Hi, next project for you: a cordless robotic pool cleaner for people with a private pool who are tired of dragging a cable about. It has to scrub and vacuum the floor, the walls and the waterline by itself, in water down to 2.5 m, sealed to IP68. One charge should last two hours and cover a 100 m² floor; reckon on ten minutes of every hour spent on walls. It should hold 4 litres of debris and catch anything down to 180 micron. The owner must be able to empty it at the poolside without tools, start it with one press, and see from the edge whether it is running or in trouble.

It gets carried by one person and stored in a locker, so keep it under 11 kg dry and within 550 x 460 x 260 mm. People will haul it out still full of water, so whatever they grab must take 200 N. With everything closed up, no finger should reach anything that turns fast. It lives in chlorinated water and sun.

We plan 20,000 a year at a middle price: not a bargain-bin toy, but every extra motor and every extra minute on the bench will show. We're a plastics moulding shop with hand assembly. We have no two-shot presses, and the benches work with screwdrivers and simple hand presses, so please design for that.

# The design

**1. What holding on to a wall takes**

The wall decides more than the floor does. I trim the flooded robot to about 3 N of weight in water. At 0.24 m/s, a front of 0.41 x 0.235 m drags about 2.5 N (coefficient 0.9). So it needs 5.5 N of pull up the wall.

- *Jet alone.* 175 L/min through a 66 mm propeller leaves at about 0.85 m/s: 2.9 kg/s x 0.85 = 2.5 N of push. At a friction of 0.3 that gives 0.75 N of pull, far too little.
- *Jet plus suction.* A soft frame of 108 x 196 mm round the inlet ends 3 mm off the wall, a gap of about 20 cm², counting the slits in it. 175 L/min enters there at 1.5 m/s, which takes about 1.1 kPa, and over 0.0212 m² that is 23 N. With the jet, 0.3 x 25.5 = 7.6 N. This one wins.

The frame is TPE in two halves, slit into tongues that fold aside over obstacles.

**2. A flooded body round one dry box**

A dry hull of this size displaces about 20 L. It would need some 10 kg of ballast on top of its own mass, against a limit of 11 kg in all. So the body floods and serves as the pump's suction chamber, and only one box stays dry. It displaces about 3.5 L and holds three motors, the battery and the main board. The alternative, a sealed pod for each motor, adds housings and cable glands to leak.

Two gearmotors, each 91 mm long, lie end to end across the box with 42 mm between them for leads. The pump motor stands upright under the cover. Each shaft passes two lip seals, 8 x 16 x 7. Four foam floats sit high and two stainless bars sit low, to right it. That is to be tested in water, with the 3 N of trim, which is only 3% of its weight.

**3. Tracks, because the suction sits at the back**

The inlet lies 238 mm behind the front axle on a 350 mm wheelbase. Driven front wheels alone would carry 32% of the suction and 70% of the jet, 9.1 N in all, and pull 2.7 N. Tracks put the whole 25.5 N to work.

Each track is an endless TPU loop, 40 mm wide and moulded 1% short. It is stretched on, pulls with about 25 N a run, and has no tensioner.

**4. Two motors for tracks and brushes**

A 12-tooth pinion runs inside the drive wheel's 59-tooth rim. A 17-tooth gear in the same rim turns that side's brush at 113 rpm, in the track's direction. A separate brush motor would add a fourth motor and another sealed shaft.

- Motor: 0.6 N m x 59/12 x 0.9 = 2.7 N m at the wheel.
- Need: 0.2 N m for the climb (2.75 N x 70 mm), plus about 1.0 N m for a brush that takes 0.3 N m (an estimate), plus bush drag.
- Speed: 160 rpm / 4.92 = 32.5 rpm, or about 14 m/min.
- Structure: at the 5.3 N m peak the track pulls 76 N, and the pinion's teeth add 33 N along and 90 N across. That makes 141 N, at most 25 mm out from the panel. The hollow front stub, 24 mm outside and 19 inside, sees about 4.3 MPa. The rear one, with 76 N in both runs when the track sticks on the floor, carries 152 N and sees about 4.6 MPa. The 3.5 mm panel round their roots is still to be worked out.

The wheels are acetal on HDPE bushes, which run wet without grease. Fin tips reach 0.8 mm past the floor line, so they wipe.

**5. Pump and energy**

The pump motor gives 0.13 N m at 2,800 rpm, which is 38 W at the shaft from 55 W. The 17 W of loss spreads through an aluminium plate into the water-cooled cover.

On the floor the pump slows and the robot takes about 51 W; on a wall about 76 W. Two hours need 2 x (5/6 x 51 + 1/6 x 76) = 110 Wh. Seven cells in series and two in parallel hold 25.2 V x 6.0 Ah = 151 Wh. A single string would last about 1.4 hours.

**6. Dirt in, basket out**

Water lifts a silicone flap and enters a basket with 180 micron mesh on four walls and the cover. The flap drops when the pump stops and keeps the dirt in. The lid opens 95 degrees, and a folding bail lifts the basket out. Four feet under the shut lid hold it on its seat.

**7. Button, light and leads**

The button carries a magnet over a Hall switch, so the button needs no seal. Button board and light board are cast in resin in clear pods, and the light shines through a smoked band round the nose. Three M12 leads reach the box: charging, light and button. Their codings differ, so they can't be swapped.

**8. Making it**

- *Skins:* moulded ASA for sun; the handle is PC-ABS, the band PC. The lid laps a ledge of the top cover, which limits what the pump draws through that seam.
- *Chassis:* moulded ABS, with slides for the side bosses.
- *Box and cover:* moulded PBT-GF30 V0, stiff under pressure and flame-retardant round the cells.
- *Track panels:* PP-GF30, with ribs and hollow axles that draw in one direction.
- *Rubber pieces:* moulded separately. Skirts, flaps and inlet seal pull in by their own studs, and the rim seal is pushed onto the basket cover's spigot, since there is no two-shot press.
- *Basket:* moulded PP, with slides for the windows and meshes welded on.
- *Others:* ballast and rear axle sawn from stainless, heat plate blanked.
- *Bought:* motors, seals, pack, connectors, relief valve, screws.

**9. Assembly and service**

1. Fit skirts, flaps, ballast and brush bracket to the chassis.
2. Build and close the sealed unit, fit propeller and duct, set it on the chassis's two pins and screw it down.
3. Add floats and basket.
4. Build the top: shell, handle, light, top cover, lid.
5. Fit brushes, left panel, rear axle and roller, right panel.
6. Fit gears, wheels, tracks and side covers.
7. Plug in the three leads, whose loops leave slack for this, and drive six shell screws from below. Wrap on the brush sleeves.

Sleeves change without tools. To clean the propeller, the grille clips out once its one screw is undone. A new battery means taking off the brush sleeves, which cover the two front shell screws, then the top, and opening the box.

**10. Check against the brief**

- *Size:* 485 x 410 x 235 mm, within 550 x 460 x 260. Met.
- *Mass:* 9.6 kg dry, under 11. Met.
- *Two hours:* 110 of 151 Wh. To be tested. With 2.4 Ah cells, 121 Wh in all, a pack that has lost a tenth would fall short. The 3.0 Ah cells cost more, but then still hold 25.2 V x 6.0 Ah x 0.9 = 136 Wh.
- *100 m²:* 14 m/min x 100 min on the floor x 0.27 m of brush is 378 m², nearly four passes. To be tested with real steering.
- *Walls and waterline:* missed when seams leak. With tight seams and a clean, empty basket it is 7.6 N against 5.5 N, which is to be tested. If a fifth of the water leaks in by seams, suction falls with the square of the flow to about 15 N and pull to 5.2 N, too little for full speed. At the waterline, whatever rises out of the water also weighs more. The 2 N or so to spare lifts only 0.2 L clear. This is the design's weakest point: the frame must end nearer the wall, at a gap to be worked out against pump flow and tile joints.
- *2.5 m, IP68:* to be tested on every box, through the relief valve's hole.
- *4 litres:* met by volume. The flap needs 0.15 L for its swing (160 x 31 x 31 mm), so 4.0 L to the brim would fall short by that much. The basket's walls therefore lean by only 1 degree, and the inlet ends 14 mm above its underside. Inside it measures 135.6 x 190.6 x 170 mm on average, or 4.39 L; less 0.18 L for throat, corners, meshes and the cover's spigot, that is 4.21 L to the brim and 4.06 L beside the swing. Whether the flap lifts under 4 L of wet dirt is to be tested.
- *180 micron:* met by the mesh. At the basket's rim the cover has 0.2 mm of play, which alone would let a 0.18 mm grain by. So a silicone lip round the cover's spigot seals against the inside of the wall, where it runs unbroken past the bail's ears; whether it stays tight when the wall bows is to be tested.
- *200 N lift:* four screws hold the handle. When the robot hangs from it, the pull runs mostly along the body and they share that part in shear, at most 50 N each. Pulled square to the body, 200 N x 112 mm puts about 300 N on each of the rear two, 34 mm from the handle's front edge. To be tested.
- *Fingers:* grille slots and duct guard leave gaps under 8 mm. That stops an adult's finger; a small child's is to be tested, with narrower slots if it reaches a blade. Nothing would stop the pump if someone unclipped the grille, so a screw holds it too. The brush can be touched at 113 rpm; if you count that as fast, it needs a guard.
- *Emptying without tools, one-press start:* met. The latch gives at 8 N, the basket's cover at a thumb's lift, and one press closes the main switch.
- *State visible from the edge:* signals for running and trouble must be set, then tested in sunlight with the robot 2.5 m down.
- *Sun and chlorine:* to be tested over a season. The PC-ABS handle needs a UV-stabilised grade, and chlorine attacks acetal, so wheels and gears may need another plastic.
- *Price:* not costed, nor is the bench time with its 104 screws. Both must be known before release.
- *Your benches:* welding meshes and casting pods under vacuum take more than screwdrivers and hand presses. Whether you have the equipment is an open question.

Also open: the brush leaves 16 mm untouched in the middle and about 62 mm at each side, so these strips rely on overlapping passes. Beside a wall none can overlap, and head-on the brush meets the floor about 33 mm short: it must reach further, unless you say such a strip will do. The tracks can't be retensioned if they creep. At the 76 N peak their slack run already goes loose, so aged tracks must be tested for skipping, and get a movable idler if they do.

The model that follows doesn't have the closer frame or a brush that reaches further yet; release waits for these, for the costing and for the open points and tests.

design.py (build123d, millimetres) builds the pieces and their assembly, and ends with product, the parts list, where each made piece names the folder of its shop programs. Its other words: bodies: what moves as one, the first standing still; joins: how the copies of a body hold; joints: a tree, each at 0 in the pose drawn; after: joints that move first; holds_by: the pair that keeps a setting, or hand, or load; stops: copies that meet at the end of a range; couples: gears, screws, belts and cables; rolls: how it runs on the floor; springs: their two ends; cables: drawn only; order: each copy with the way it comes from, and how far; show: about six seconds of the product at work; comes_out: pulls right out; along: threaded on before the wire is fixed; in_place: wound, tied or threaded where it sits; limbs: a latch, tab or flap that bends as part of its piece; yearly: how many are made in a year; spec: the ratings, loads, sizes and flows of such a product; turn: leaves its place by turning; drives: what moves each axis; tools: tool points with their payload. Part 1 of 3:

FILE: design.py
"""Cordless tracked pool cleaner. Sizes are in its own frame: x from the drive axle toward the tail, y to its right, z off the pool's surface."""
from functools import cache
from math import acos, atan2, copysign, cos, degrees, hypot, pi, radians, sin, sqrt, tan

from build123d import *


WALL = 2.5  # covers and small mouldings
DRAFT = 1
SIDES = (-1, 1)  # left, right
PILOT = {2.9: 2.3, 3.9: 3.1}  # cored holes for thread-forming screws
CLEAR = {2.9: 3.3, 3.9: 4.4, 3: 3.2, 4: 4.3}

# Skin. Its seams lie on levels that fall toward the rear; h is the height above the seam under the lid.
SEAM_Z, TILT = 214, 2.5
RIM_H, BAND_H = -59, -25
# A ring: front x, rear x, half width, fullness of the front and of the rear corners, x of the widest place.
HULL_RINGS = {-63: (-66, 353, 158, 0.84, 0.84, 110), -28: (-41, 351, 149, 0.64, 0.81, 110), 4: (-16, 349, 135, 0.5, 0.78, 110)}
SEAM_RING = (-19, 349, 137, 0.52, 0.78, 110)
RIM_RING = (-63, 353, 157, 0.82, 0.84, 110)
CROWN_RINGS = [  # h, slope of the skin there, ring
    (1, 45, SEAM_RING),
    (7.5, 33, (-8, 339, 129, 0.5, 0.74, 115)),
    (14, 15, (15, 312, 111, 0.46, 0.66, 125)),
    (19, 7, (48, 272, 83, 0.42, 0.56, 135)),
    (22, 3, (86, 226, 49, 0.4, 0.46, 145)),
    (23, 0, (125, 180, 15, 0.4, 0.4, 150)),
]
BAND_EDGE = [(-80, BAND_H), (69, BAND_H), (84, -12), (117, -12), (126, 0)]  # x, h along the band's lower edge
BAND_EARS = [(12, -45), (12, 45), (60, -108), (60, 108)]
BAND_GATE, BAND_GAP = (-11, 0), 0.15  # a fifth ear, under the top cover, takes the sprue
EAR_W = 11
SPIGOT_RING, SPIGOT_H = (-55.6, 348.6, 151.6, 0.79, 0.83, 110), 4  # inside of the chassis's lip that stands up in the shell
DECK_INSET = 4
LID_SEAM_X, LID_SEAM_BOW, LID_GAP = 141, 10, 1.3
LID_LAP, LAP_PLAY = 5, 0.2  # the lid's front edge lies over a ledge
RELIEF = 1.2  # the control panel stands out and the lid's middle lies in by this
PANEL_RING = (29, 146, 90, 0.42, 0.85, 122)
HOLLOW_RING = (60, 345, 96, 0.5, 0.1, 180)
GRILLE_X, GRILLE_LONG, GRILLE_WIDE, GRILLE_CORNERS = 104, 75, 144, (16, 7)  # radii at the front and at the rear
GRILLE_SLOTS, SLOT_LONG, SLOT_W, SLOT_PITCH = 11, 68, 7.2, 12.4
GRILLE_T, GRILLE_SEAT_Z, GRILLE_HOOK_Z, GRILLE_HOOK_W, GRILLE_PLAY = 3.5, 217.5, 224, 16, 0.2
GRILLE_SCREW, GRILLE_LAND_Z = (131, -66.5), 224.5  # it locks the side that clips out
RECESS_X, RECESS_LONG, RECESS_WIDE, RECESS_Z = 48.5, 25, 52, 229.5  # seat of button and light window
BUTTON_X, BUTTON_LONG, BUTTON_WIDE, BUTTON_TRAVEL, SPRING_Y = 53, 11, 44, 3, 14
MAGNET_D, MAGNET_T, MAGNET_SUNK, SPRING_D, SPRING_WIRE, SPRING_FREE = 6, 3, 0.5, 6, 0.45, 18.5
WINDOW_X, WINDOW_LONG, WINDOW_WIDE = 41, 3, 42
NOTCH_X, NOTCH_WIDE = 329, 96
LATCH_SCREWS, LATCH_PEG_X, LATCH_Z = [(306, -26), (306, 26)], 287, 204
LATCH_EDGE_X, LATCH_T, LATCH_W, LATCH_BARB, LATCH_BEND = 335, 2, 32, 1.8, (325.7, 183, 6.5)  # the bend: x, z, outer radius
HINGE_X, HINGE_Y, HINGE_Z, LID_OPEN = 112, 92, 217.5, 95
ARM_T, ARM_W, ARM_R, ARM_PIN, ARM_HUB = 4.4, 11, 44, 5, 8.6
STOP_X, STOP_UP, FORK_AT = 136, 4, 6.1  # the lid's open stop
COVER_SCREWS = [(x, s * y) for x, y in ((35, 72), (STOP_X, HINGE_Y - 11), (STOP_X, HINGE_Y + 11)) for s in SIDES]
ARM_FOOT_Z, ARM_FOOT_T, ARM_SCREWS_X = 210, 4.4, (170, 184)
LID_FEET_X, LID_FOOT_PLAY = (218, 262), 0.3  # four feet over the basket's cover
HANDLE_X, HANDLE_Z, HANDLE_ROOT_Y, HANDLE_ROOT_END = 282, 172, 106, 334
HANDLE_OUTER = {-36: (-60, 402, 151, 0.8, 0.8, 110), -17: (-60, 401, 146, 0.8, 0.79, 110), 2: (-60, 396, 136, 0.8, 0.78, 110)}
HANDLE_INNER = {-38: (-60, 382, 123, 0.8, 0.78, 110), -17: (-60, 383, 124, 0.8, 0.78, 110), 4: (-60, 386, 126, 0.8, 0.78, 110)}
HANDLE_SCREW = (316, 114)
HANDLE_VENT_D, HANDLE_VENTS = 2, [(390.5, 0), *[(x, s * y) for x, y in ((390.5, 30), (390, 60), (323, 122), (304, 120), (288.5, 112)) for s in SIDES]]
PORT_X, PORT_Y, PORT_Z, PORT_SEAT, SOCKET_D = 108, -155, 164, 25, 14
CAP_D, CAP_LONG = 25, 12
PORT_COLLAR = 29  # joins the upright seat to the leaning flank, behind the cap
BAY_X, BAY_LONG, BAY_WIDE, BAIL_BAY = 240.5, 151, 204, (82, 213)  # the basket's opening in the deck

# Tracks
AXLE_Z, IDLER_X, IDLER_Z = 74, 350, 45.5  # each is also the radius over the tread
TRACK_Y, TRACK_W, TREAD_H, BELT_T, TREAD_RIBS, TREAD_W = 156.5, 40, 2.5, 3, 74, 10
TRACK_TEETH, WHEEL_TEETH, IDLER_TEETH, TOOTH_H = 89, 37, 22, 3.2
TRACK_SHORT = 2.8  # the free loop is shorter than its wheels by this at each end: stretched on by 1%, it pulls with 25 N
GUIDE_W, GUIDE_GROOVE = 3, 4  # a rib along the track's inside runs in a groove through the wheels' teeth
SLOPE = degrees(atan2(AXLE_Z - IDLER_Z, IDLER_X))
SPAN = hypot(IDLER_X, AXLE_Z - IDLER_Z)
WHEEL_R, IDLER_R = AXLE_Z - TREAD_H - BELT_T, IDLER_Z - TREAD_H - BELT_T
WHEEL_Y, WHEEL_W, WEB_AT, WEB_T, HUB_LONG = 157.5, 36, 18.5, 3, 24.5
AXLE_D, BUSH_D, BUSH_FLANGE, DISC_T, PLAY = 24, 30, 1.7, 3, 0.4
PANEL_Y, PANEL_T, AXLE_END_Y = 148, 3.5, 182.4
PANEL_SCREWS, PANEL_BOSS_Y = [(10, 118), (28, 38), (95, 36), (95, 102), (245, 32), (245, 74)], 156  # x, z
BEAM_X, BEAM_H = (76, 140, 200, 270, 304), 30  # the panel's deep ribs between the wheels
TIE_D, TIE_WALL, TIE_LONG = 14.29, 0.9, 358  # rear axle: 9/16 inch tube
SIDE_Y, SIDE_DEEP, SIDE_R, SIDE_REAR_R = 203, 6, 68, 40
SIDE_CLIP_AT, SIDE_BOSS_Y, CLIP_W, CLIP_SPAN = 290, 188, 8, 9.6
TRIM_R, TRIM_PROUD, TRIM_SPOKES, DISH_R, HOOK_R = 61.5, 2, 3, 57, 46

# Gearing: motor pinion and brush gear both run inside the drive wheel's toothed rim
MODULE, SHIFT, BACKLASH = 2, 0.3, 0.3
RING_TEETH, PINION_TEETH, BRUSH_TEETH = 59, 12, 17
GEAR_Y, GEAR_W = 159, 15.5
MOTOR_X = MODULE * (RING_TEETH - PINION_TEETH) / 2
JOURNAL_D, SLEEVE_D, SLEEVE_LONG, SLEEVE_FLANGE, LUG = 14, 19, 8, 1.5, (2, 4, 2)
NOSE_D, NOSE_Y, NOSE_SEAT_Y = 18.2, 132, 139.5  # the pinion's bush reaches through the chassis into the sealed box's boss

# Brush and rear roller
BRUSH_R, BRUSH_Z, FINS, FIN_T, FIN_PARTS = 47.8, 47, 12, 2, 6  # the floor bends the fins by 0.8 as they pass
BRUSH_X = -sqrt((MODULE * (RING_TEETH - BRUSH_TEETH) / 2) ** 2 - (AXLE_Z - BRUSH_Z) ** 2)
CORE_D, CORE_Y, CORE_LONG, PIN_D, HEX_AF = 54, 8, 135, 12, 10
TABS_AT, TAB_LONG, TAB_T, SLIT = (-42, 0, 42), 24, 2, 1.2  # the tabs that hold a sleeve on its core
BRACKET_SCREWS_X = (-42, -22)
ROLLER_R, ROLLER_D, ROLLER_RIBS, ROLLER_PITCH = 24, 42, 33, 8

# Chassis
BELLY_Z, TUB_WALL = 14, 4
FLOOR_Z = BELLY_Z + TUB_WALL
TUB_ROWS = [(BELLY_Z, -50, 315, 144, 48, 26), (164, -53, 335, 146.6, 48, 40)]  # z, front, rear, half width, corner radii
TUNNEL_X, TUNNEL_Z, HOOD_X = 18, 99, -73
TOWERS, TOWER_Z = [(x, s * y) for x, y in ((-1, 80), (178, 124), (293, 122)) for s in SIDES], HANDLE_Z - WALL
INLET_X, INLET_LONG, INLET_WIDE, INLET_Z = 238, 25, 156, 36
SKIRT_LONG, SKIRT_WIDE, SKIRT_DEEP, SKIRT_FOOT, PLUG_HOLE = 108, 196, 11, 11, 4  # the frame round the inlet
SKIRT_PLUGS = [(48, y) for y in range(-88, 89, 44)] + [(14, s * 92) for s in SIDES]
# Drains in the belly, and over the brush for when it hangs by its handle: x, y, z of the middle stud, and the turn of the flap
DRAINS = [(234, s * 109, BELLY_Z, 90 - 90 * s) for s in SIDES] + [(-17.5, s * 41, TUNNEL_Z, 90) for s in SIDES]
DRAIN_GRID_AT, DRAIN_PLUG_PITCH = 17, 26
BALLAST_X, BALLAST_Y, BALLAST_Z, BALLAST_HOLES, BALLAST_SIZE = 74, 128, 29, 52, (80, 22.225, 15.875)
FLOAT_X, FLOAT_Y, FLOAT_Z, FLOAT_SIZE = -16.5, 80, 106.5, (54, 62, 56.5)
FLANK_RIBS_X, REAR_FLOAT_Z, REAR_FLOAT_W, REAR_FLOAT_H = (199, 269), 120, 31, 49.3

# Sealed unit
BOX_X0, BOX_X1, BOX_Y, BOX_Z0, BOX_Z1, BOX_WALL, BOX_R = 23.5, 145, 114.9, 21, 144, 3.5, 5
BOX_LEAN = (BOX_Z1 - BOX_Z0) * tan(radians(DRAFT))
FLANGE_W, FLANGE_T, BOX_COVER_T, GROOVE_W, GROOVE_DEEP, GASKET_D = 10.5, 4.4, 3.5, 3.6, 2.4, 3
BOX_FEET = [(x, s * y) for x, y in ((40, 98), (133, 101)) for s in SIDES]
DOWEL_Y, DOWEL_D, DOWEL_H = 70, 4.4, 4  # two pins of the chassis, under the gearmotors
BOX_SCREWS = [(x, y) for x in (15, 153.5) for y in range(-110, 111, 44)] + [(x, s * 123.5) for x in (73, 116) for s in SIDES]
MOTOR_Y, MOTOR_D, MOTOR_PCD, MOTOR_BOSS, MOTOR_SHAFT, MOTOR_SHAFT_LONG, MOTOR_SEAT_T = 112, 37, 31, 12, 8, 28.5, 4.4
MOTOR_RPM, MOTOR_NM = 160, 0.6
SHAFT_FLATS, SEAL_ID, SEAL_OD, SEAL_W = 6, 8, 16, 7
PUMP_D, PUMP_LONG, PUMP_PCD, PUMP_BOSS, PUMP_SHAFT, PUMP_SHAFT_LONG = 57, 72, 36, 14, 8, 42
PUMP_RPM, PUMP_NM = 2800, 0.13
HEAT_X, HEAT_SIZE, HEAT_T = 96.5, (85, 210), 2
PUMP_Z = BOX_Z1 - HEAT_T
PROP_D, PROP_Z, PROP_HUB, BLADES, PROP_PITCH = 66, 170, 14, 4, 34  # 175 L/min through a clean basket at full speed, 150 on the floor
DUCT_Z, DUCT_LONG, DUCT_POSTS_R, GUARD_R, GUARD_BARS = 164, 48, 47, 50.5, 32
LEAD_D = 4
OUTLET_X, OUTLET_D, VALVE_Y = 41, 16, -40  # a row of M16 x 1.5 fittings in the cover
OUTLETS = {"Charge": (-72, 0), "Light": (40, 180), "Switch": (72, 90)}  # y of each receptacle, and the heading of its plug
PACK_X, CELL_D, CELL_LONG, CELLS_SERIES, CELLS_PARALLEL, PACK_H = 104, 18.4, 65, 7, 2, 38  # 18650 cells
PAD_T, PAD_SQUEEZED = 4, 2.8
CARRIER_Z = BOX_Z0 + BOX_WALL + PACK_H + PAD_SQUEEZED
CARRIER_SCREWS, CARRIER_FOOT_Z, SHELF_Z = [(x, s * 85) for x in (82, 122) for s in SIDES], 36, 94
BOARD_X, BOARD_Z, BOARD_SIZE, BOARD_T = 52, 104, (45, 196), 1.6
BOARD_NOTCH = (14, 20)  # the gearmotors' leads come up here
BOARD_HOLES = [(x, y) for x in (-17.5, 8.5) for y in (-93, 93)]
BOARD_RESTS = [(x, y) for x in (-17.5, 8.5) for y in (-31, 31)]  # under the plugs
POD_DEEP, POD_BOARD_AT, POD_WALL, POD_BOARD_R = 12, 4, 2, 5
SWITCH_POD = (47, 216, 28, 58)  # x, top z, length, width
LIGHT_POD = (-4, 203, 18, 100)
POD_EAR = 6
SPRING_FITTED = RECESS_Z - WALL + 3 - SWITCH_POD[1]

# Filter basket: 4 litres
BASKET_X, BASKET_Z, BASKET_H, BASKET_LONG, BASKET_WIDE, BASKET_DRAFT, BASKET_WALL = 240, 22, 172, 137, 192, 1, 2.2
MESH_T, MESH_Z = 0.3, (14, 134)
GUIDE_Z, GUIDE_PLAY, CATCH_W, CATCH_AT, CATCH_BARB = 36, 0.3, 24, 18, 0.8
CATCH_T, CATCH_EYE_W, CATCH_EYE_H = 2, 12, 5
LIP_T, LIP_H, LIP_PLAY = 1.6, 8, 0.2  # the cover's lip round the basket's rim
SPIGOT_GAP = 2.2  # room for the rim seal between the cover's spigot and the basket's wall
THROAT_LONG, THROAT_WIDE, SEAL_PLUG_X, SEAL_H, SEAL_SQUEEZE = 47, INLET_WIDE + 14, 29.5, 8, 0.4
FLAP_X, FLAP_HINGE, FLAP_PLUGS = 219, 6.5, (-60, -20, 20, 60)
BAIL_UP, BAIL_REACH, BAIL_BAR, BAIL_H, BAIL_Y, BAIL_LEG, BAIL_PIN, BAIL_FLATS, BAIL_OFF = 8.5, 39, 10, 12, 101.2, 3.5, 5, 3.6, 135
BASKET_EAR = 22


# ---------------------------------------------------------------- shapes that many pieces use
def level(h):
    t = radians(TILT)
    return Plane(origin=(0, 0, SEAM_Z + h), x_dir=(cos(t), 0, -sin(t)), z_dir=(sin(t), 0, cos(t)))


def level_z(x, h=0):
    return SEAM_Z + h - x * tan(radians(TILT))


def slab(h0, h1):
    return Solid.make_box(700, 500, (h1 - h0) * cos(radians(TILT)), Plane(level(h0).from_local_coords((-200, -250, 0)), level(h0).x_dir, level(h0).z_dir))


def ring(sizes, inset=0.0, nose=1.0):
    """A plan outline with four flowing corners."""
    front, rear, half, full_front, full_rear, widest = sizes
    edges = []
    for end, full in ((front + inset * nose, full_front), (rear - inset, full_rear)):
        for y in (half - inset, inset - half):
            edges.append(Edge.make_bezier((widest, y), (widest + full * (end - widest), y), (end, y), (end, full * y), (end, 0)))
    return Face(Wire(edges))


def through_rings(rings, inset=0.0, nose=1.0):
    return Solid.make_loft([(level(h) * ring(sizes, inset, nose)).outer_wire() for h, sizes in rings.items()])


def prism(sizes, z0, z1, inset=0.0, spread=0.0):
    """A ring stood up from z0 to z1, wider at z1 by spread."""
    return Solid.make_loft([(Pos(0, 0, z) * ring(sizes, i)).outer_wire() for z, i in ((z0, inset), (z1, inset - spread))], ruled=True)


@cache
def hull(depth=0.0):
    """The shell's flank, or the surface that lies depth under it."""
    return through_rings(HULL_RINGS, 1.06 * depth, nose=1.17)


@cache
def crown(depth=0.0):
    """The dome of top cover and lid, or the surface that lies depth under it."""
    return Solid.make_loft([(level(h - depth * cos(radians(slope))) * ring(sizes, depth * sin(radians(slope)))).outer_wire() for h, slope, sizes in CROWN_RINGS])


def lifted(shape, by):
    return Pos(0, 0, by) * shape


def post(x, y, z0, z1, d, draft=DRAFT, mouth=0.0, tip=0.0):
    """A round boss or core, d across at z0, that narrows toward z1. Lead-ins: a bore's mouth at z0, a pin's tip at z1."""
    seat, long = Plane((x, y, z0), x_dir=(1, 0, 0), z_dir=(0, 0, 1 if z1 > z0 else -1)), abs(z1 - z0)
    r = lambda along: d / 2 - along * tan(radians(draft))
    if mouth or tip:
        flank = dict.fromkeys([(r(0) + mouth, 0), (r(mouth), mouth), (r(long - tip), long - tip), (r(long) - tip, long)])
        return seat.location * turned([(0, 0), *flank, (0, long)])
    return Solid.make_cone(r(0), r(long), long, seat) if draft else Solid.make_cylinder(r(0), long, seat)


def side_post(x, z, y0, y1, d, draft=DRAFT, mouth=0.0):
    """The same along y."""
    return Rot(-90, 0, 0) * post(x, -z, y0, y1, d, draft, mouth)


def pilot(x, y, z0, z1, screw):
    """A cored hole for a thread-forming screw, with its mouth at z0."""
    return post(x, y, z0, z1, PILOT[screw] + 0.1, 0.5, mouth=0.3)


def side_pilot(x, z, y0, y1, screw):
    return Rot(-90, 0, 0) * pilot(x, -z, y0, y1, screw)


def block(x, y, z0, z1, long, wide, radius=0.0, draft=DRAFT):
    """A pad, rib or core, long x wide at z0, that narrows toward z1."""
    with BuildPart() as part:
        with BuildSketch(Plane((x, y, z0), x_dir=(1, 0, 0), z_dir=(0, 0, 1 if z1 > z0 else -1))):
            RectangleRounded(long, wide, radius) if radius else Rectangle(long, wide)
        extrude(amount=abs(z1 - z0), taper=draft)
    return part.part.solid()


def across(points, half):
    """An outline in x and z, drawn out to both sides."""
    return Solid.extrude(Face(Wire.make_polygon([(x, -half, z) for x, z in points])), (0, 2 * half, 0))


def turned(points):
    """An outline in radius and z, turned about z."""
    return Solid.revolve(Face(Wire.make_polygon([(r, 0, z) for r, z in points])), 360, Axis.Z)


def polar(r, angle):
    return r * cos(radians(angle)), r * sin(radians(angle))


def circle_of(r, count, first=0):
    return [polar(r, first + 360 * k / count) for k in range(count)]


def teardrop(front_r, rear_r, span=SPAN):
    """The outline round both axles, along its own middle line."""
    a = degrees(acos((front_r - rear_r) / span))
    (x0, y0), (x1, y1) = polar(front_r, a), polar(rear_r, a)
    return Face(Wire([Edge.make_three_point_arc((x0, y0), (-front_r, 0), (x0, -y0)), Edge.make_line((x0, -y0), (span + x1, -y1)),
                      Edge.make_three_point_arc((span + x1, -y1), (span + rear_r, 0), (span + x1, y1)), Edge.make_line((span + x1, y1), (x0, y0))]))


def involute_gear(teeth, root, tip, play):
    """A 20 degree gear with a tooth on +x; with negative play, the spaces of an inner gear."""
    pitch, pressure = MODULE * teeth / 2, radians(20)
    base, inv = pitch * cos(pressure), lambda a: tan(a) - a
    thick = MODULE * (pi / 2 + 2 * SHIFT * tan(pressure)) - play
    half = lambda r: degrees(thick / (2 * pitch) + inv(pressure) - inv(acos(min(base / r, 1))))
    radii, edges = (root, (max(root, base) + tip) / 2, tip), []
    for k in range(teeth):
        at = 360 * k / teeth
        up, down = [polar(r, at - half(r)) for r in radii], [polar(r, at + half(r)) for r in radii[::-1]]
        edges += [Edge.make_three_point_arc(*up), Edge.make_line(up[-1], down[0]), Edge.make_three_point_arc(*down), Edge.make_line(down[-1], polar(root, at + 360 / teeth - half(root)))]
    return Face(Wire(edges))


def spur(teeth):
    pitch = MODULE * teeth / 2
    return involute_gear(teeth, pitch - MODULE * (1.25 - SHIFT), pitch + MODULE * (0.9 + SHIFT), BACKLASH / 2)


def sprocket(radius, teeth):
    """The rim that the track's teeth lie in, with a gap on -x."""
    points, root = [], radius - TOOTH_H - 0.5
    for k in range(teeth):
        at = 180 + 360 * (k + 0.5) / teeth
        points += [polar(r, at + degrees(w / r)) for r, w in ((root, -1.9), (radius, -1.3), (radius, 1.3), (root, 1.9))]
    return Face(Wire.make_polygon(points))


def flatted_bore(d, z0, z1):
    """The room for a shaft with two flats: a close fit at its floor, z0, and a little wider at its mouth."""
    flats = [block(s * (d + SHAFT_FLATS - 0.04) / 2, 0, z0, z1, d, 2 * d, draft=0.5) for s in SIDES]
    return post(0, 0, z0, z1, d + 0.02, -0.5) - flats + post(0, 0, z1, z1 + copysign(0.9, z0 - z1), d + 1, 45)


def plug(x, y, z, grip):
    """A rubber stud that is pulled up through a wall of that thickness; its barb snaps out behind."""
    r = PLUG_HOLE / 2
    return Pos(x, y, z) * turned([(0, -0.5), (r - 0.1, -0.5), (r - 0.1, grip), (r + 0.6, grip), (r + 0.6, grip + 0.5), (1, grip + 3), (0, grip + 3)])


# ---------------------------------------------------------------- shell, band, top cover, lid, handle
def band_room(gap=0.0):
    """What the band takes out of the shell's flank."""
    edge = [(x - gap, level_z(x - gap, h)) for x, h in BAND_EDGE]
    (x0, z0), (x1, z1) = edge[-2:]
    return across([*edge[:-1], (2 * x1 - x0, 2 * z1 - z0), (edge[0][0], level_z(edge[0][0], 12))], 200)


def band_ear(x, y, grow=0.0, z0=195, z1=225):
    """The plan of an ear that reaches in from the band to its screw."""
    long, wide, shift = (60, EAR_W, (-24, 0)) if abs(y) < 100 else (EAR_W, 60, (0, 24 * y / abs(y)))
    return block(x + shift[0], y + shift[1], z0, z1, long + 2 * grow, wide + 2 * grow, 4 + grow, 0)


def handle_pocket(s, grow=0.0):
    return block(HANDLE_X + 50, s * (HANDLE_ROOT_Y + 39.5), HANDLE_Z - grow, 215, 100 + 2 * grow, 80 + 2 * grow, 2 + grow, -DRAFT)


def deck_plan(inset):
    return prism(SEAM_RING, 180, 225, inset - 0.6, -0.9)


@cache
def make_shell():
    with BuildPart() as room:
        add(hull(WALL) & slab(-70, -WALL))
        add([handle_pocket(s, WALL) for s in SIDES], mode=Mode.SUBTRACT)
    with BuildPart() as shell:
        add(hull() & slab(RIM_H, 0))
        add([handle_pocket(s) for s in SIDES], mode=Mode.SUBTRACT)
        add(room.part, mode=Mode.SUBTRACT)
        add(band_room() - deck_plan(DECK_INSET), mode=Mode.SUBTRACT)
        # flat seat of the charging socket, and its collar
        seat, collar = [side_post(PORT_X, PORT_Z, PORT_Y, PORT_Y + deep, PORT_COLLAR, -DRAFT) & slab(RIM_H, 0) for deep in (3, 8)]
        add([seat, collar - hull(WALL)])
        add([side_post(PORT_X, PORT_Z, PORT_Y, PORT_Y - 8, PORT_SEAT - 0.2, -8), side_post(PORT_X, PORT_Z, PORT_Y + 3, PORT_Y + 11, PORT_SEAT - 0.2, -8),
             side_post(PORT_X, PORT_Z, PORT_Y - 1, PORT_Y + 4, SOCKET_D + 0.2, 0)], mode=Mode.SUBTRACT)
        # the deck's openings: basket, hinge arms, latch, pump outlet, switch pod, the band's ears
        x, _, long, wide = SWITCH_POD
        add([block(BAY_X, 0, 190, 220, BAY_LONG, BAY_WIDE, 8, 0), block(BASKET_X, 0, 190, 220, *BAIL_BAY, 11, 0), *[block(139, s * HINGE_Y, 190, 220, 84, ARM_T + 4.4, 1, 0) for s in SIDES],
             block(LATCH_EDGE_X - 15, 0, 190, 220, 30, LATCH_W + 2, 1, 0),
             post(GRILLE_X, 0, 190, 220, PROP_D + 6.4, 0), block(x, 0, 190, 220, long + 2, wide + 4 * POD_EAR, 3, 0)], mode=Mode.SUBTRACT)
        add([band_ear(x, y, 0.3) & deck_plan(DECK_INSET - 1) for x, y in [*BAND_EARS, BAND_GATE]], mode=Mode.SUBTRACT)
        # bosses down to the chassis's towers, cored from above
        for x, y in TOWERS[:4]:
            add(post(x, y, TOWER_Z, level_z(x, -1.2), 8.6, -DRAFT))
            add([pilot(x, y, TOWER_Z, TOWER_Z + 14.5, 3.9), post(x, y, TOWER_Z + 17, 220, 5, -DRAFT)], mode=Mode.SUBTRACT)
        add([post(x, y, TOWER_Z - 1, HANDLE_Z + 1, CLEAR[3.9], 0) for x, y in [*TOWERS[4:], *[(HANDLE_SCREW[0], s * HANDLE_SCREW[1]) for s in SIDES]]], mode=Mode.SUBTRACT)
        # level seats for the top cover's screws, and bosses for the light pod
        add([post(x, y, level_z(x, -3), level_z(x, 0.4), 7, 0) for x, y in COVER_SCREWS])
        add([post(x, y, 195, 220, CLEAR[2.9], 0) for x, y in COVER_SCREWS], mode=Mode.SUBTRACT)
        add([post(x, y, LIGHT_POD[1], level_z(x, -1.2), 6, -DRAFT) for x, y in pod_ears(LIGHT_POD)])
        add([pilot(x, y, LIGHT_POD[1], LIGHT_POD[1] + 8.5, 2.9) for x, y in pod_ears(LIGHT_POD)], mode=Mode.SUBTRACT)
        # forks in which the hinge pins lie, on ribs that bear the lid's open stop
        forks = [s * HINGE_Y + k * FORK_AT for s in SIDES for k in SIDES]
        add([block(96, y, 215, 185, 138, 2.2, draft=0.5) & slab(-17, -1.2) for y in forks])
        add([block(HINGE_X, y, level_z(HINGE_X, -1.2), HINGE_Z + ARM_PIN / 2, 12, 3) for y in forks])
        add([side_post(HINGE_X, HINGE_Z, y - 2, y + 2, ARM_PIN + 0.2, 0) + block(HINGE_X, y, HINGE_Z, HINGE_Z + 3, ARM_PIN + 0.2, 4, draft=-5) for y in forks], mode=Mode.SUBTRACT)
    return shell.part


BAND_TOP = level_z(SEAM_RING[0] - 0.5)


@cache
def make_band():
    with BuildPart() as band:
        add(hull() & slab(-40, 0))
        add(band_room(BAND_GAP), mode=Mode.INTERSECT)
        add(hull(WALL) - [band_ear(x, y) & slab(-WALL, 1) for x, y in [*BAND_EARS, BAND_GATE]], mode=Mode.SUBTRACT)
        add(post(*BAND_GATE, BAND_TOP - 1.5, BAND_TOP, 6.4, 0))
        add([post(x, y, level_z(x, -3), level_z(x, 0.4), 7, 0) for x, y in BAND_EARS])  # level seats for the screws
        add([post(x, y, 195, 220, CLEAR[2.9], 0) for x, y in BAND_EARS], mode=Mode.SUBTRACT)
    return band.part


def dome():
    """Top cover and lid as one, with a narrow upright land at the rim."""
    h, _, sizes = CROWN_RINGS[0]
    return crown() + Solid.extrude(level(h) * ring(sizes), (0, 0, -h))


def before_seam(shift):
    half = 140
    x0, x1 = LID_SEAM_X + shift, LID_SEAM_X + LID_SEAM_BOW + shift
    plan = Wire([Edge.make_three_point_arc((x0, -half, 190), (x1, 0, 190), (x0, half, 190)), *Wire.make_polygon([(x0, half, 190), (-40, half, 190), (-40, -half, 190), (x0, -half, 190)], close=False).edges()])
    return Solid.extrude(Face(plan), (0, 0, 60))


def grille_plan(grow, z0, z1, draft=0.5):
    """The grille's outline, grown by so much at z0; it narrows toward z1."""
    with BuildPart() as plan:
        with BuildSketch(Plane((GRILLE_X, 0, z0), x_dir=(1, 0, 0), z_dir=(0, 0, 1 if z1 > z0 else -1))) as outline:
            Rectangle(GRILLE_LONG + 2 * grow, GRILLE_WIDE + 2 * grow)
            for end, radius in zip((0, -1), GRILLE_CORNERS):
                fillet(outline.vertices().group_by(Axis.X)[end], radius + grow)
        extrude(amount=abs(z1 - z0), taper=draft)
    return plan.part.solid()


def grille_slots():
    """The slots follow the grille's outline: shorter toward the sides, and open toward the top."""
    slots = []
    for k in range(GRILLE_SLOTS):
        step = k - GRILLE_SLOTS // 2
        short = {4: 2, 5: 9}.get(abs(step), 0)
        slots.append(block(GRILLE_X + short / 4, step * SLOT_PITCH, 222, 240, SLOT_LONG - short, SLOT_W, 2.5, -1.5))
    x, y = GRILLE_SCREW
    return [slots[0] - block(x, y + 4.5, 221, 241, 13, 12, draft=0), *slots[1:]]  # the first one ends before the screw


GRILLE_HOOK_Y = GRILLE_WIDE / 2 - WALL - 0.1


def grille_gaps():
    """The skirt is cut away beside each hook.."""
    return [block(GRILLE_X, s * GRILLE_WIDE / 2, GRILLE_HOOK_Z, GRILLE_SEAT_Z - 1, GRILLE_HOOK_W + 4, 6, draft=-DRAFT) for s in SIDES]


@cache
def make_grille():
    """It clips into the top cover, and a screw locks its left side; with that out, it is pulled up there, and the propeller is cleaned or unscrewed through the duct."""
    with BuildPart() as grille:
        add(lifted(crown(), RELIEF) & grille_plan(0, GRILLE_SEAT_Z, 240))
        # a skirt that stands on the cover's ledge, and two hooks under it
        roots = [block(GRILLE_X, s * GRILLE_WIDE / 2, GRILLE_HOOK_Z, 240, GRILLE_HOOK_W + 2, 9, draft=-DRAFT) for s in SIDES]
        add((crown(GRILLE_T - RELIEF) & grille_plan(-2, GRILLE_SEAT_Z - 1, 240)) - roots, mode=Mode.SUBTRACT)
        add(grille_gaps(), mode=Mode.SUBTRACT)
        add([Pos(GRILLE_X, 0) * Rot(0, 0, 90 * s) * hook(GRILLE_HOOK_Y, GRILLE_HOOK_Z + 0.5, GRILLE_SEAT_Z - WALL - 0.05, GRILLE_HOOK_W, toe=s > 0) for s in SIDES])
        add(grille_slots(), mode=Mode.SUBTRACT)
        # land of the screw, whose head lies sunk
        add(post(*GRILLE_SCREW, GRILLE_LAND_Z + 3.5, GRILLE_LAND_Z, 8.4))
        add([post(*GRILLE_SCREW, GRILLE_LAND_Z - 1, GRILLE_LAND_Z + 4, CLEAR[2.9], 0), post(*GRILLE_SCREW, GRILLE_LAND_Z + WALL, 240, 6.4, -DRAFT)], mode=Mode.SUBTRACT)
    return grille.part


def control_holes():
    return [block(BUTTON_X, 0, 222, 240, BUTTON_LONG + 0.6, BUTTON_WIDE + 0.6, 2.3, 0), block(WINDOW_X, 0, 222, 240, WINDOW_LONG + 0.6, WINDOW_WIDE + 0.6, 1.3, 0)]


def control_recess():
    return block(RECESS_X, 0, RECESS_Z, 240, RECESS_LONG, RECESS_WIDE, 3, -10)


def under_lid(depth):
    """The room that lies depth under the lid's face, hollow and all."""
    return crown(depth) - (prism(HOLLOW_RING, 200, 241, -depth) - lifted(crown(depth), -RELIEF))


def lid_ledge():
    """It steps down from the top cover and runs on under the lid."""
    with BuildPart() as ledge:
        add(crown(1) & (before_seam(0) - before_seam(-WALL)))
        add(under_lid(WALL + LAP_PLAY) & (before_seam(LID_GAP + LID_LAP) - before_seam(-1)))
        add(lifted(crown(WALL + LAP_PLAY + 1.8), -RELIEF), mode=Mode.SUBTRACT)
        add(slab(0.2, 40), mode=Mode.INTERSECT)
        add([block(LID_SEAM_X + 5, s * HINGE_Y, 200, 240, 30, ARM_T + 1.6, draft=0) for s in SIDES], mode=Mode.SUBTRACT)
    return ledge.part


@cache
def make_top_cover():
    with BuildPart() as cover:
        add(dome() & before_seam(0))
        add(lifted(crown(), RELIEF) & prism(PANEL_RING, 220, 240))  # the raised control panel
        add(crown(WALL), mode=Mode.SUBTRACT)
        add(lifted(crown(WALL), RELIEF) & prism(PANEL_RING, 219, 240, WALL), mode=Mode.SUBTRACT)
        # a collar leads the jet from the deck to the grille, which stands on its ledge
        inside, ledge = crown(0.6), GRILLE_SEAT_Z - WALL
        add(grille_plan(GRILLE_PLAY + WALL, 240, 200) & inside & slab(0.2, 40))
        add([grille_plan(GRILLE_PLAY, GRILLE_SEAT_Z, 240, -0.5), grille_plan(-WALL, ledge, GRILLE_SEAT_Z, 0), grille_plan(GRILLE_PLAY, ledge, 200, -0.5)], mode=Mode.SUBTRACT)
        add(lid_ledge())
        # boss on the grille's ledge for its screw
        x, y = GRILLE_SCREW
        add([block(x, y - 1.5, GRILLE_SEAT_Z, GRILLE_SEAT_Z - 6, 6.4, 10), post(x, y, GRILLE_SEAT_Z - 1, GRILLE_LAND_Z, 6)])
        add(pilot(x, y, GRILLE_LAND_Z, GRILLE_LAND_Z - 8.5, 2.9), mode=Mode.SUBTRACT)
        # flat seat of the button and of the light window
        add(block(RECESS_X, 0, RECESS_Z - WALL, 235, RECESS_LONG + 4, RECESS_WIDE + 4, 5, -DRAFT) & inside)
        add(control_recess(), mode=Mode.SUBTRACT)
        add(control_holes(), mode=Mode.SUBTRACT)
        # bosses for deck, band and switch pod; keepers over the hinge pins; the lid's open stop
        seats = [(x, y, level_z(x, 0.4)) for x, y in COVER_SCREWS + BAND_EARS] + [(x, y, SWITCH_POD[1]) for x, y in pod_ears(SWITCH_POD)]
        ribs = [block(HINGE_X, s * HINGE_Y + k * FORK_AT, HINGE_Z + ARM_PIN / 2 + 0.2, 235, 12, 1.6, draft=-DRAFT) for s in SIDES for k in SIDES]
        ribs += [block(STOP_X + k * 1.7, s * HINGE_Y, HINGE_Z + STOP_UP, 235, 1.8, 22, draft=-DRAFT) for s in SIDES for k in SIDES]
        add([part & inside for part in [post(x, y, z, 235, 5.8, -DRAFT) for x, y, z in seats] + ribs])
        add([pilot(x, y, z, z + (10.8 if (x, y) in COVER_SCREWS else 8), 2.9) for x, y, z in seats], mode=Mode.SUBTRACT)
    return cover.part


def latch_notch(grow=0.0, draft=-DRAFT):
    return block(NOTCH_X + 20, 0, 197, 217, 40 + 2 * grow, NOTCH_WIDE + 2 * grow, 6 + grow, draft)


@cache
def make_lid():
    with BuildPart() as lid:
        add(dome() - before_seam(LID_GAP))
        add(prism(HOLLOW_RING, 201, 240) - lifted(crown(), -RELIEF), mode=Mode.SUBTRACT)  # the shallow hollow in the middle
        add(under_lid(WALL), mode=Mode.SUBTRACT)
        add(latch_notch(1.6, -2) & slab(0.2, 30) & (crown(1) + Solid.extrude(level(1) * ring(SEAM_RING, 1), (0, 0, -1))))  # a wall round the notch keeps the suction in
        add(latch_notch(), mode=Mode.SUBTRACT)
        # bosses and ribs for the hinge arms, bosses and pegs for the latch
        add([block(218, s * HINGE_Y, ARM_FOOT_Z, 235, 132, 1.6, draft=-0.5) & crown(2) for s in SIDES])
        add([block(x, s * HINGE_Y, ARM_FOOT_Z, BASKET_Z + BASKET_H + WALL + LID_FOOT_PLAY, 8, 1.6, draft=0.5) for x in LID_FEET_X for s in SIDES])  # they keep the basket on its seat
        add([block(LATCH_PEG_X, y, LATCH_Z, 235, 6, 1.4, draft=-0.5) & crown(2) for _, y in LATCH_SCREWS])
        seats = [(x, s * HINGE_Y, ARM_FOOT_Z) for x in ARM_SCREWS_X for s in SIDES] + [(x, y, LATCH_Z) for x, y in LATCH_SCREWS]
        add([post(x, y, z, 235, 5.8, -DRAFT) & crown(2) for x, y, z in seats])
        add([pilot(x, y, z, z + (8 if z == LATCH_Z else 9.8), 2.9) for x, y, z in seats], mode=Mode.SUBTRACT)
    return lid.part


LATCH_CATCH_Z, GRIP_Z, LATCH_TURN = level_z(LATCH_EDGE_X, -WALL) - 0.3, 205, 10


def make_latch():
    """A U-spring: lifted or pushed forward with 8 N, the grip in the lid's notch draws the barb from under the deck."""
    (x, z, r), face, catch, under = LATCH_BEND, LATCH_EDGE_X - 0.3, LATCH_CATCH_Z, LATCH_Z - WALL
    tip, front, rear = LATCH_EDGE_X + LATCH_BARB, NOTCH_X + 5, SEAM_RING[1] - 2
    with BuildPart() as latch:
        with BuildSketch(Plane.XZ):
            with BuildLine():
                ThreePointArc((x - r, z), (x, z - r), (x + r, z))
                Polyline((x + r, z), (face, catch - 5), (tip, catch - 1), (tip, catch - 0.5), (face, catch), (face, 201), (front + LATCH_T, GRIP_Z), (front, GRIP_Z),
                         (face - LATCH_T, 201), (face - LATCH_T - 0.1, catch - 5), (x + r - LATCH_T, z))
                ThreePointArc((x + r - LATCH_T, z), (x, z - r + LATCH_T), (x - r + LATCH_T, z))
                Polyline((x - r + LATCH_T, z), (x - r + LATCH_T - 0.2, LATCH_Z), (x - r - 0.4, LATCH_Z), (x - r, z))
            make_face()
        extrude(amount=LATCH_W / 2, both=True)
        add(block(x, 0, GRIP_Z, z - r, 40, LATCH_W, draft=0.5), mode=Mode.INTERSECT)
        add(block((LATCH_PEG_X - 5 + x - r + 1) / 2, 0, under, LATCH_Z, x - r + 6 - LATCH_PEG_X, 64, 3, 0))
        add(block((front + rear) / 2, 0, GRIP_Z, GRIP_Z + WALL, rear - front, NOTCH_WIDE - 1.6, 5.8))
        add([post(x, y, under, LATCH_Z, CLEAR[2.9], 0) for x, y in LATCH_SCREWS], mode=Mode.SUBTRACT)
    return latch.part


def make_hinge_arm():
    """A gooseneck about its pin."""
    foot, reach, inner, outer = ARM_FOOT_Z - HINGE_Z, ARM_SCREWS_X[1] - HINGE_X + 5, ARM_R - ARM_W / 2, ARM_R + ARM_W / 2
    with BuildPart() as arm:
        with BuildSketch():
            with BuildLine():
                CenterArc((0, 0), ARM_R, -LID_OPEN, LID_OPEN - 17)
            trace(line_width=ARM_W)
            Polygon((0, STOP_UP), (0, -STOP_UP), (18, STOP_UP - ARM_W), (ARM_R, STOP_UP - ARM_W), (outer, 0), (ARM_R, STOP_UP), align=None, rotation=-LID_OPEN)
            Polygon(polar(inner, -18), polar(outer, -26), (ARM_R + 10.5, foot - ARM_FOOT_T), (ARM_R + 10.5, foot), (inner - 0.5, foot), align=None)
        extrude(amount=ARM_T / 2, both=True)
        add([post(0, 0, 0, s * high, d, 0.5, tip=0.4) for s in SIDES for high, d in ((4, ARM_HUB), (8, ARM_PIN))])  # hub and pins
        add([post(0, 0, s * 8, 0, 2.2, 0.5) for s in SIDES], mode=Mode.SUBTRACT)
        add([block((ARM_R + reach) / 2, foot - ARM_FOOT_T / 2, 0, s * 4, reach - ARM_R, ARM_FOOT_T, draft=0.5) for s in SIDES])
        add([side_post(x - HINGE_X, 0, foot - ARM_FOOT_T - 1, foot + 1, CLEAR[2.9], 0) for x in ARM_SCREWS_X], mode=Mode.SUBTRACT)
    return arm.part


def handle_body(depth=0.0):
    """The loop with its two roots, or what lies depth inside it."""
    roots = [block((HANDLE_X + HANDLE_ROOT_END) / 2 - 10, s * (HANDLE_ROOT_Y + 20), 165, 215, HANDLE_ROOT_END - HANDLE_X + 20 - 2 * depth, 40 - 2 * depth, 3, DRAFT) for s in SIDES]
    with BuildPart() as body:
        add(through_rings(HANDLE_OUTER, depth) & slab(-50, -0.3 - depth))
        add(through_rings(HANDLE_INNER, -depth) - roots, mode=Mode.SUBTRACT)
        add(across([(HANDLE_X + 0.4 + depth, HANDLE_Z - depth), (HANDLE_X + 1.1 + depth, 212), (420, 212), (420, HANDLE_Z - depth)], 170), mode=Mode.INTERSECT)
    return body.part


@cache
def make_handle():
    screws = [*TOWERS[4:], *[(HANDLE_SCREW[0], s * HANDLE_SCREW[1]) for s in SIDES]]
    with BuildPart() as handle:
        add(handle_body())
        add(handle_body(WALL), mode=Mode.SUBTRACT)
        # ribs across the grip and screw bosses in the roots
        ribs = [block(390, y, HANDLE_Z + 3, 205, 50, 1.2, draft=-0.5) for y in (-75, -45, -15, 15, 45, 75)]
        ribs += [block(x, y * 1.1, HANDLE_Z + 0.5, 205, 1.8, 56, draft=-0.5) for x, y in screws]
        add([part & handle_body(WALL / 2) for part in ribs + [post(x, y, HANDLE_Z, 205, 7.6, -0.5) for x, y in screws]])
        add([pilot(x, y, HANDLE_Z, HANDLE_Z + 26, 3.9) for x, y in screws], mode=Mode.SUBTRACT)
        add([post(x, y, level_z(x, -4), level_z(x, 1), HANDLE_VENT_D, 0) for x, y in HANDLE_VENTS], mode=Mode.SUBTRACT)  # the air leaves each bay as it sinks
    return handle.part


def make_port_cap():
    r = CAP_D / 2
    with BuildPart() as cap:
        add(post(0, 0, 0, CAP_LONG, CAP_D, 3))
        fillet(cap.edges().sort_by(Axis.Z)[-1], 3)
        add([post(x, y, 0, CAP_LONG - 3.5, 2, 3) for x, y in circle_of(r - 0.6, 12)])  # grip ribs
        nose = SOCKET_D / 2 + 1  # the bore is 0.8 tight on the socket's nose, and its lip clicks into the groove
        add(turned([(0, 0), (nose, 0), (nose - 0.6, 0.6), (nose - 0.6, 1.8), (nose - 0.4, 2.2), (nose - 0.4, CAP_LONG - 3.5), (0, CAP_LONG - 3.5)]), mode=Mode.SUBTRACT)
    return cap.part


def make_button():
    """z = 0 is the top of the flange that keeps it under the cover."""
    top, low = 4.5, SWITCH_POD[1] + BUTTON_TRAVEL - (RECESS_Z - WALL)
    with BuildPart() as button:
        add(block(0, 0, 0, top, BUTTON_LONG, BUTTON_WIDE, 2))
        fillet(button.edges().group_by(Axis.Z)[-1], 0.8)
        add(block(0, 0, 0, -1.5, BUTTON_LONG + 2.6, BUTTON_WIDE + 5, 2, 0))
        add(block(0, 0, -1.5, top - 1.5, BUTTON_LONG - 3, BUTTON_WIDE - 3, 1), mode=Mode.SUBTRACT)
        add(post(0, 0, low, top - 1, MAGNET_D + 2.6, -0.5))  # stem for the magnet
        add([post(0, 0, low, low + MAGNET_SUNK + MAGNET_T, MAGNET_D + 0.1, 0), post(0, 0, low + MAGNET_SUNK + MAGNET_T, top - 1.5, MAGNET_D - 0.8, 0.5)], mode=Mode.SUBTRACT)
    return button.part


def make_button_spring():
    with BuildPart() as spring:
        add(post(0, 0, 0, SPRING_FITTED, SPRING_D, 0))
        add(post(0, 0, 0, SPRING_FITTED, SPRING_D - 2 * SPRING_WIRE, 0), mode=Mode.SUBTRACT)
    return spring.part


# ---------------------------------------------------------------- potted boards in clear pods
def pod_ears(pod):
    return [(pod[0], s * (pod[3] / 2 + POD_EAR)) for s in SIDES]


def pod_room(pod, z0, z1):
    """The pod's inside between two depths under its top."""
    lean = 2 * (z0 - POD_WALL) * tan(radians(0.5))
    return block(0, 0, -z0, -z1, pod[2] - 2 * POD_WALL + lean, pod[3] - 2 * POD_WALL + lean, 1.5, -0.5)


def pod_ledges(pod):
    return [block(0, s * (pod[3] / 2 - POD_WALL), -1, -POD_BOARD_AT, pod[2] - 12, 2.6, draft=1) for s in SIDES]


def pod_cup(pod):
    _, _, long, wide = pod
    with BuildPart() as cup:
        add(block(0, 0, 0, -POD_DEEP, long, wide, 3.5, 0.5))
        add(block(0, 0, 0, -WALL, 9, wide + 2 * POD_EAR + 9, 4, 0))
        add(pod_room(pod, POD_WALL, POD_DEEP), mode=Mode.SUBTRACT)
        add(pod_ledges(pod))  # the board lies on these
        add([post(0, y, 0, -WALL, CLEAR[2.9], 0) for _, y in pod_ears(pod)], mode=Mode.SUBTRACT)
    return cup.part


def make_switch_pod():
    x, top = SWITCH_POD[:2]
    with BuildPart() as pod:
        add(pod_cup(SWITCH_POD))
        add(block(WINDOW_X - x, 0, 0, RECESS_Z - top, WINDOW_LONG + 0.2, WINDOW_WIDE + 0.2, 1.1, 0.5))  # light guide up to the window
        add([post(BUTTON_X - x, s * SPRING_Y, 0, 4, SPRING_D - 2 * SPRING_WIRE - 1.1) for s in SIDES])
    return pod.part


def make_light_pod():
    with BuildPart() as pod:
        add(pod_cup(LIGHT_POD))
    return pod.part


def pod_board_size(pod):
    return pod[2] - 2 * POD_WALL - 0.4, pod[3] - 2 * POD_WALL - 0.4


def bare_board(size, radius, holes=()):
    with BuildPart() as board:
        with BuildSketch():
            RectangleRounded(*size, radius)
            if holes:
                with Locations(*holes):
                    Circle(1.6, mode=Mode.SUBTRACT)
        extrude(amount=BOARD_T)
    return board.part


def make_switch_board():
    return bare_board(pod_board_size(SWITCH_POD), POD_BOARD_R)


def make_light_board():
    return bare_board(pod_board_size(LIGHT_POD), POD_BOARD_R)


def make_main_board():
    with BuildPart() as board:
        add(bare_board(BOARD_SIZE, 3, BOARD_HOLES))
        add(block(-BOARD_SIZE[0] / 2, 0, 0, BOARD_T, 2 * BOARD_NOTCH[0], BOARD_NOTCH[1], 3, 0), mode=Mode.SUBTRACT)
    return board.part


POD_LEAD_Y = 20


def potting(pod):
    """Clear resin, poured under vacuum: it runs past the board's round corners and fills the pod on both sides of it."""
    back = -POD_BOARD_AT - BOARD_T
    with BuildPart() as resin:
        add(pod_room(pod, POD_WALL, POD_DEEP - 0.5))
        add([*pod_ledges(pod), lifted(bare_board(pod_board_size(pod), POD_BOARD_R), back)], mode=Mode.SUBTRACT)
        add(post(0, POD_LEAD_Y * (1 if pod is SWITCH_POD else -1), back, -POD_DEEP, LEAD_D, 0), mode=Mode.SUBTRACT)  # its cable is cast in
    return resin.part


# ---------------------------------------------------------------- chassis
def tub(depth=0.0):
    """The chassis's outside, or what lies depth inside it."""
    wires = []
    for z, front, rear, half, front_r, rear_r in TUB_ROWS:
        with BuildSketch(Plane.XY.offset(z + depth)) as plan:
            with Locations(((front + rear) / 2, 0)):
                Rectangle(rear - front - 2 * depth, 2 * (half - depth))
            fillet(plan.vertices().group_by(Axis.X)[0], front_r - depth)
            fillet(plan.vertices().group_by(Axis.X)[-1], rear_r - depth)
        wires.append(plan.sketch.face().outer_wire())
    return Solid.make_loft(wires, ruled=True)


def tunnel(depth=0.0, half=160):
    """The room of the brush under the nose, grown by depth."""
    x, z, r = TUNNEL_X + depth, TUNNEL_Z + depth, 30 + depth
    with BuildPart() as room:
        with BuildSketch(Plane.XZ) as side:
            Polygon((x + 1.7, 0), (x - 0.5, z), (-57 - depth / 3, z), (-92, z - 25 + 0.5 * depth), (-92, 0), align=None)
            fillet(side.vertices().group_by(Axis.Y)[-1].sort_by(Axis.X)[-1], r)
            fillet(side.vertices().group_by(Axis.Y)[-1].sort_by(Axis.X)[0], 14 + depth)
        extrude(amount=half, both=True)
    return room.part.solid()


def tower_room(x, y):
    """The well through which a shell screw is driven from below."""
    return post(x, y, TOWER_Z - TUB_WALL, BELLY_Z - 1, 9, -0.75)


def inlet_room(grow=0.0, top=INLET_Z):
    return block(INLET_X, 0, BELLY_Z, top, INLET_LONG + 2 * grow, INLET_WIDE + 2 * grow, 4 + grow, 1.5)


def drain_places():
    return [Pos(x, y, z) * Rot(0, 0, turn) for x, y, z, turn in DRAINS]


def ballast_screws():
    return [(BALLAST_X + k * BALLAST_HOLES / 2, s * BALLAST_Y) for s in SIDES for k in SIDES]

@cache
def make_chassis():
    wall_y = TUB_ROWS[0][3] - 0.3
    with BuildPart() as chassis:
        add(tub() & slab(-250, RIM_H))
        add(Solid.extrude(level(RIM_H) * ring(RIM_RING, 1.5), (0, 0, -WALL)))  # flange under the shell
        # a lip inside the shell's rim pilots it and laps their seam; it gives way to the charging socket's seat
        add((hull(WALL + 0.25) & slab(RIM_H - 0.5, RIM_H + SPIGOT_H)) - prism(SPIGOT_RING, 135, 165, 0.2, 0.4) - block(PORT_X, PORT_Y, 140, 165, PORT_SEAT, 20, draft=-DRAFT))
        add(tunnel(TUB_WALL, wall_y) & block((HOOD_X - 4) / 2, 0, 80, 110, -4 - HOOD_X, 300, draft=0))  # hood over the brush
        add([side_post(x, z, s * 142, s * PANEL_BOSS_Y, 9) for x, z in PANEL_SCREWS for s in SIDES])
        # the inside, with everything that stands on its floor
        stands = [tunnel(TUB_WALL), inlet_room(WALL)]
        stands += [post(x, y, BOX_Z0, BELLY_Z, 14, -3) for x, y in BOX_FEET]
        stands += [post(x, y, BALLAST_Z, BELLY_Z, 7.4, -DRAFT) for x, y in ballast_screws()]
        stands += [block(BASKET_X + k * 47, s * 66, BASKET_Z, BELLY_Z, 22, 1.6, draft=-DRAFT) for k in SIDES for s in SIDES]
        stands += [block(x, s * 139.5, REAR_FLOAT_Z, BELLY_Z, 1, 8, draft=-0.5) for x in FLANK_RIBS_X for s in SIDES]  # ribs on the flanks
        stands += [block(FLOAT_X - 9, s * y, FLOAT_Z, TUNNEL_Z + 1, 26, 1.6, draft=-DRAFT) for y in (FLOAT_Y - 4, FLOAT_Y + 22) for s in SIDES]  # and over the nose's drains
        stands += [post(MOTOR_X, s * DOWEL_Y, BELLY_Z, BOX_Z0 + DOWEL_H, DOWEL_D + 0.1, 0.5, tip=0.8) for s in SIDES]
        stands += [block(x, 0, BOX_Z0 - 0.5, BELLY_Z, 2, 180, draft=-DRAFT) for x in (60, 85, 110)]  # and under the sealed unit
        stands += [block(x + 22, y, 135, BELLY_Z, 36, 1.2, draft=-0.5) for x, y in TOWERS[4:]]  # webs that take the handle's pull from the rear towers
        reach = (GUIDE_Z - BASKET_Z) * tan(radians(BASKET_DRAFT)) + GUIDE_PLAY + 3  # ribs that guide the basket
        for k in SIDES:
            stands += [block(BASKET_X + k * (BASKET_LONG / 2 + reach), s * 60, GUIDE_Z, BELLY_Z, 6, 1.2, draft=-BASKET_DRAFT) for s in SIDES]
            stands += [block(BASKET_X + k * 42, s * (BASKET_WIDE / 2 + reach), GUIDE_Z, BELLY_Z, 1.2, 6, draft=-BASKET_DRAFT) for s in SIDES]
        add(tub(TUB_WALL) - stands, mode=Mode.SUBTRACT)
        add([post(x, y, TOWER_Z, BELLY_Z + 1, 9 + 2 * WALL, -0.75) for x, y in TOWERS])  # towers for the shell
        add(tunnel(), mode=Mode.SUBTRACT)
        # underside: inlet, wells, screw seats, drain grids, holes for the rubber studs
        holes = [inlet_room(0, INLET_Z + 1), *[tower_room(x, y) for x, y in TOWERS], *[post(x, y, TOWER_Z - TUB_WALL - 1, TOWER_Z + 1, CLEAR[3.9], 0) for x, y in TOWERS]]
        holes += [post(x, y, BELLY_Z - 1, BOX_Z0 - TUB_WALL, 9.6, 3) for x, y in BOX_FEET] + [post(x, y, FLOOR_Z, BOX_Z0 + 1, CLEAR[3.9], 0) for x, y in BOX_FEET]
        holes += [pilot(x, y, BALLAST_Z, FLOOR_Z - 0.5, 3.9) for x, y in ballast_screws()]
        holes += [post(x, 0, TUNNEL_Z - 1, TUNNEL_Z + TUB_WALL + 1, CLEAR[3.9], 0) for x in BRACKET_SCREWS_X]
        holes += [post(INLET_X + s * x, y, BELLY_Z - 1, FLOOR_Z + 1, PLUG_HOLE, 0) for x, y in SKIRT_PLUGS for s in SIDES]
        drain = [post(k * DRAIN_PLUG_PITCH, 0, -1, TUB_WALL + 1, PLUG_HOLE, 0) for k in (-1, 0, 1)]
        drain += [block(9 * i, DRAIN_GRID_AT + 8 * j, -1, TUB_WALL + 1, 6.8, 5.8, draft=0) for i in range(-3, 4) for j in (-1, 0, 1)]
        holes += [place * hole for place in drain_places() for hole in drain]
        # flanks: the pinion's way out, the panels' screws
        for s in SIDES:
            holes += [side_post(MOTOR_X, AXLE_Z, s * 150, s * 140, NOSE_D + 0.6, 0)]
            holes += [side_pilot(x, z, s * PANEL_BOSS_Y, s * (PANEL_BOSS_Y - 11.5), 3.9) for x, z in PANEL_SCREWS]
        add(holes, mode=Mode.SUBTRACT)
    return chassis.part


def make_skirt():
    """Half of a slit rubber frame round the inlet, whose middle is the origin; z = 0 is the belly..
    The frame ends 3 off the wall: the pump holds 1.1 kPa under it, and that presses the tracks on with 23 N."""
    with BuildPart() as skirt:
        add(block(0, 0, 0, -SKIRT_DEEP, SKIRT_LONG, SKIRT_WIDE, 10))
        add([block(0, 0, -SKIRT_DEEP, -2, SKIRT_LONG - 2.8, SKIRT_WIDE - 2.8, 8.6, 3), block(0, 0, 0, -2, SKIRT_LONG - 2 * SKIRT_FOOT, SKIRT_WIDE - 2 * SKIRT_FOOT, 3, 0)], mode=Mode.SUBTRACT)
        add(block(0.3 - SKIRT_LONG / 2, 0, 0, -SKIRT_DEEP, SKIRT_LONG, 2 * SKIRT_WIDE), mode=Mode.SUBTRACT)
        add([block(SKIRT_LONG / 2, k * SKIRT_WIDE / 8, -2.5, -SKIRT_DEEP, 8, 1.5, draft=0) for k in range(-3, 4)], mode=Mode.SUBTRACT)  # leaves fold the tongues aside
        add([plug(x, y, 0, TUB_WALL) for x, y in SKIRT_PLUGS])
    return skirt.part


def make_drain_flap():
    """Suction holds it shut under the grid."""
    with BuildPart() as flap:
        add(block(0, 13, 0, -1.5, 70, 36, 3, 0))
        add([plug(k * DRAIN_PLUG_PITCH, 0, 0, TUB_WALL) for k in (-1, 0, 1)])
    return flap.part


BALLAST_HOLE = 4.5


def make_ballast():
    """A length of flat bar low beside the sealed box: with the floats above it, it rights the flooded robot and trims it to a weight of 3 N.."""
    with BuildPart() as bar:
        Box(*BALLAST_SIZE, align=(Align.CENTER, Align.CENTER, Align.MIN))
        with GridLocations(BALLAST_HOLES, 0, 2, 1):
            Hole(BALLAST_HOLE / 2)
    return bar.part


def make_float():
    """Closed-cell foam, pushed over a front tower."""
    long, wide, high = FLOAT_SIZE
    with BuildPart() as body:
        add(block(0, 0, 0, high, long, wide, 12, 1.5))
        fillet(body.edges().group_by(Axis.Z)[-1], 1)
        add(post(TOWERS[0][0] - FLOAT_X, 0, 0, high, 15.2, 0.75), mode=Mode.SUBTRACT)
    return body.part


FLANK_TOWERS = Vector(TOWERS[5]) - Vector(TOWERS[3])


def make_rear_float():
    """Closed-cell foam, pushed over a middle tower, the origin, and forked round the rear one."""
    long = FLANK_TOWERS.length
    with BuildPart() as body:
        add(block(long / 2 - 9, 0, 0, REAR_FLOAT_H, long + 10, REAR_FLOAT_W, 5, 1))
        add([post(0, 0, 0, REAR_FLOAT_H, 15.2, 0.75), post(long, 0, 0, REAR_FLOAT_H, 15.6, 0.75)], mode=Mode.SUBTRACT)
    return body.part


# ---------------------------------------------------------------- track sides; in their own coordinates z points outward
TRACK_RUN = IDLER_X - 2 * TRACK_SHORT
TRACK_SLOPE, TRACK_SPAN = degrees(atan2(AXLE_Z - IDLER_Z, TRACK_RUN)), hypot(TRACK_RUN, AXLE_Z - IDLER_Z)
TRACK_LONG = 2 * TRACK_RUN + (WHEEL_R + BELT_T / 2) * (pi + radians(2 * TRACK_SLOPE)) + (IDLER_R + BELT_T / 2) * (pi - radians(2 * TRACK_SLOPE))
ON_AXLES = Pos(0, AXLE_Z) * Rot(0, 0, -SLOPE)
GUIDE_AT = TRACK_Y + TRACK_W / 2 - WHEEL_Y


def track_loop(out):
    """The free track's outline, so far outside the face that lies on the wheels."""
    return Pos(TRACK_SHORT, AXLE_Z) * Rot(0, 0, -TRACK_SLOPE) * teardrop(WHEEL_R + out, IDLER_R + out, TRACK_SPAN)
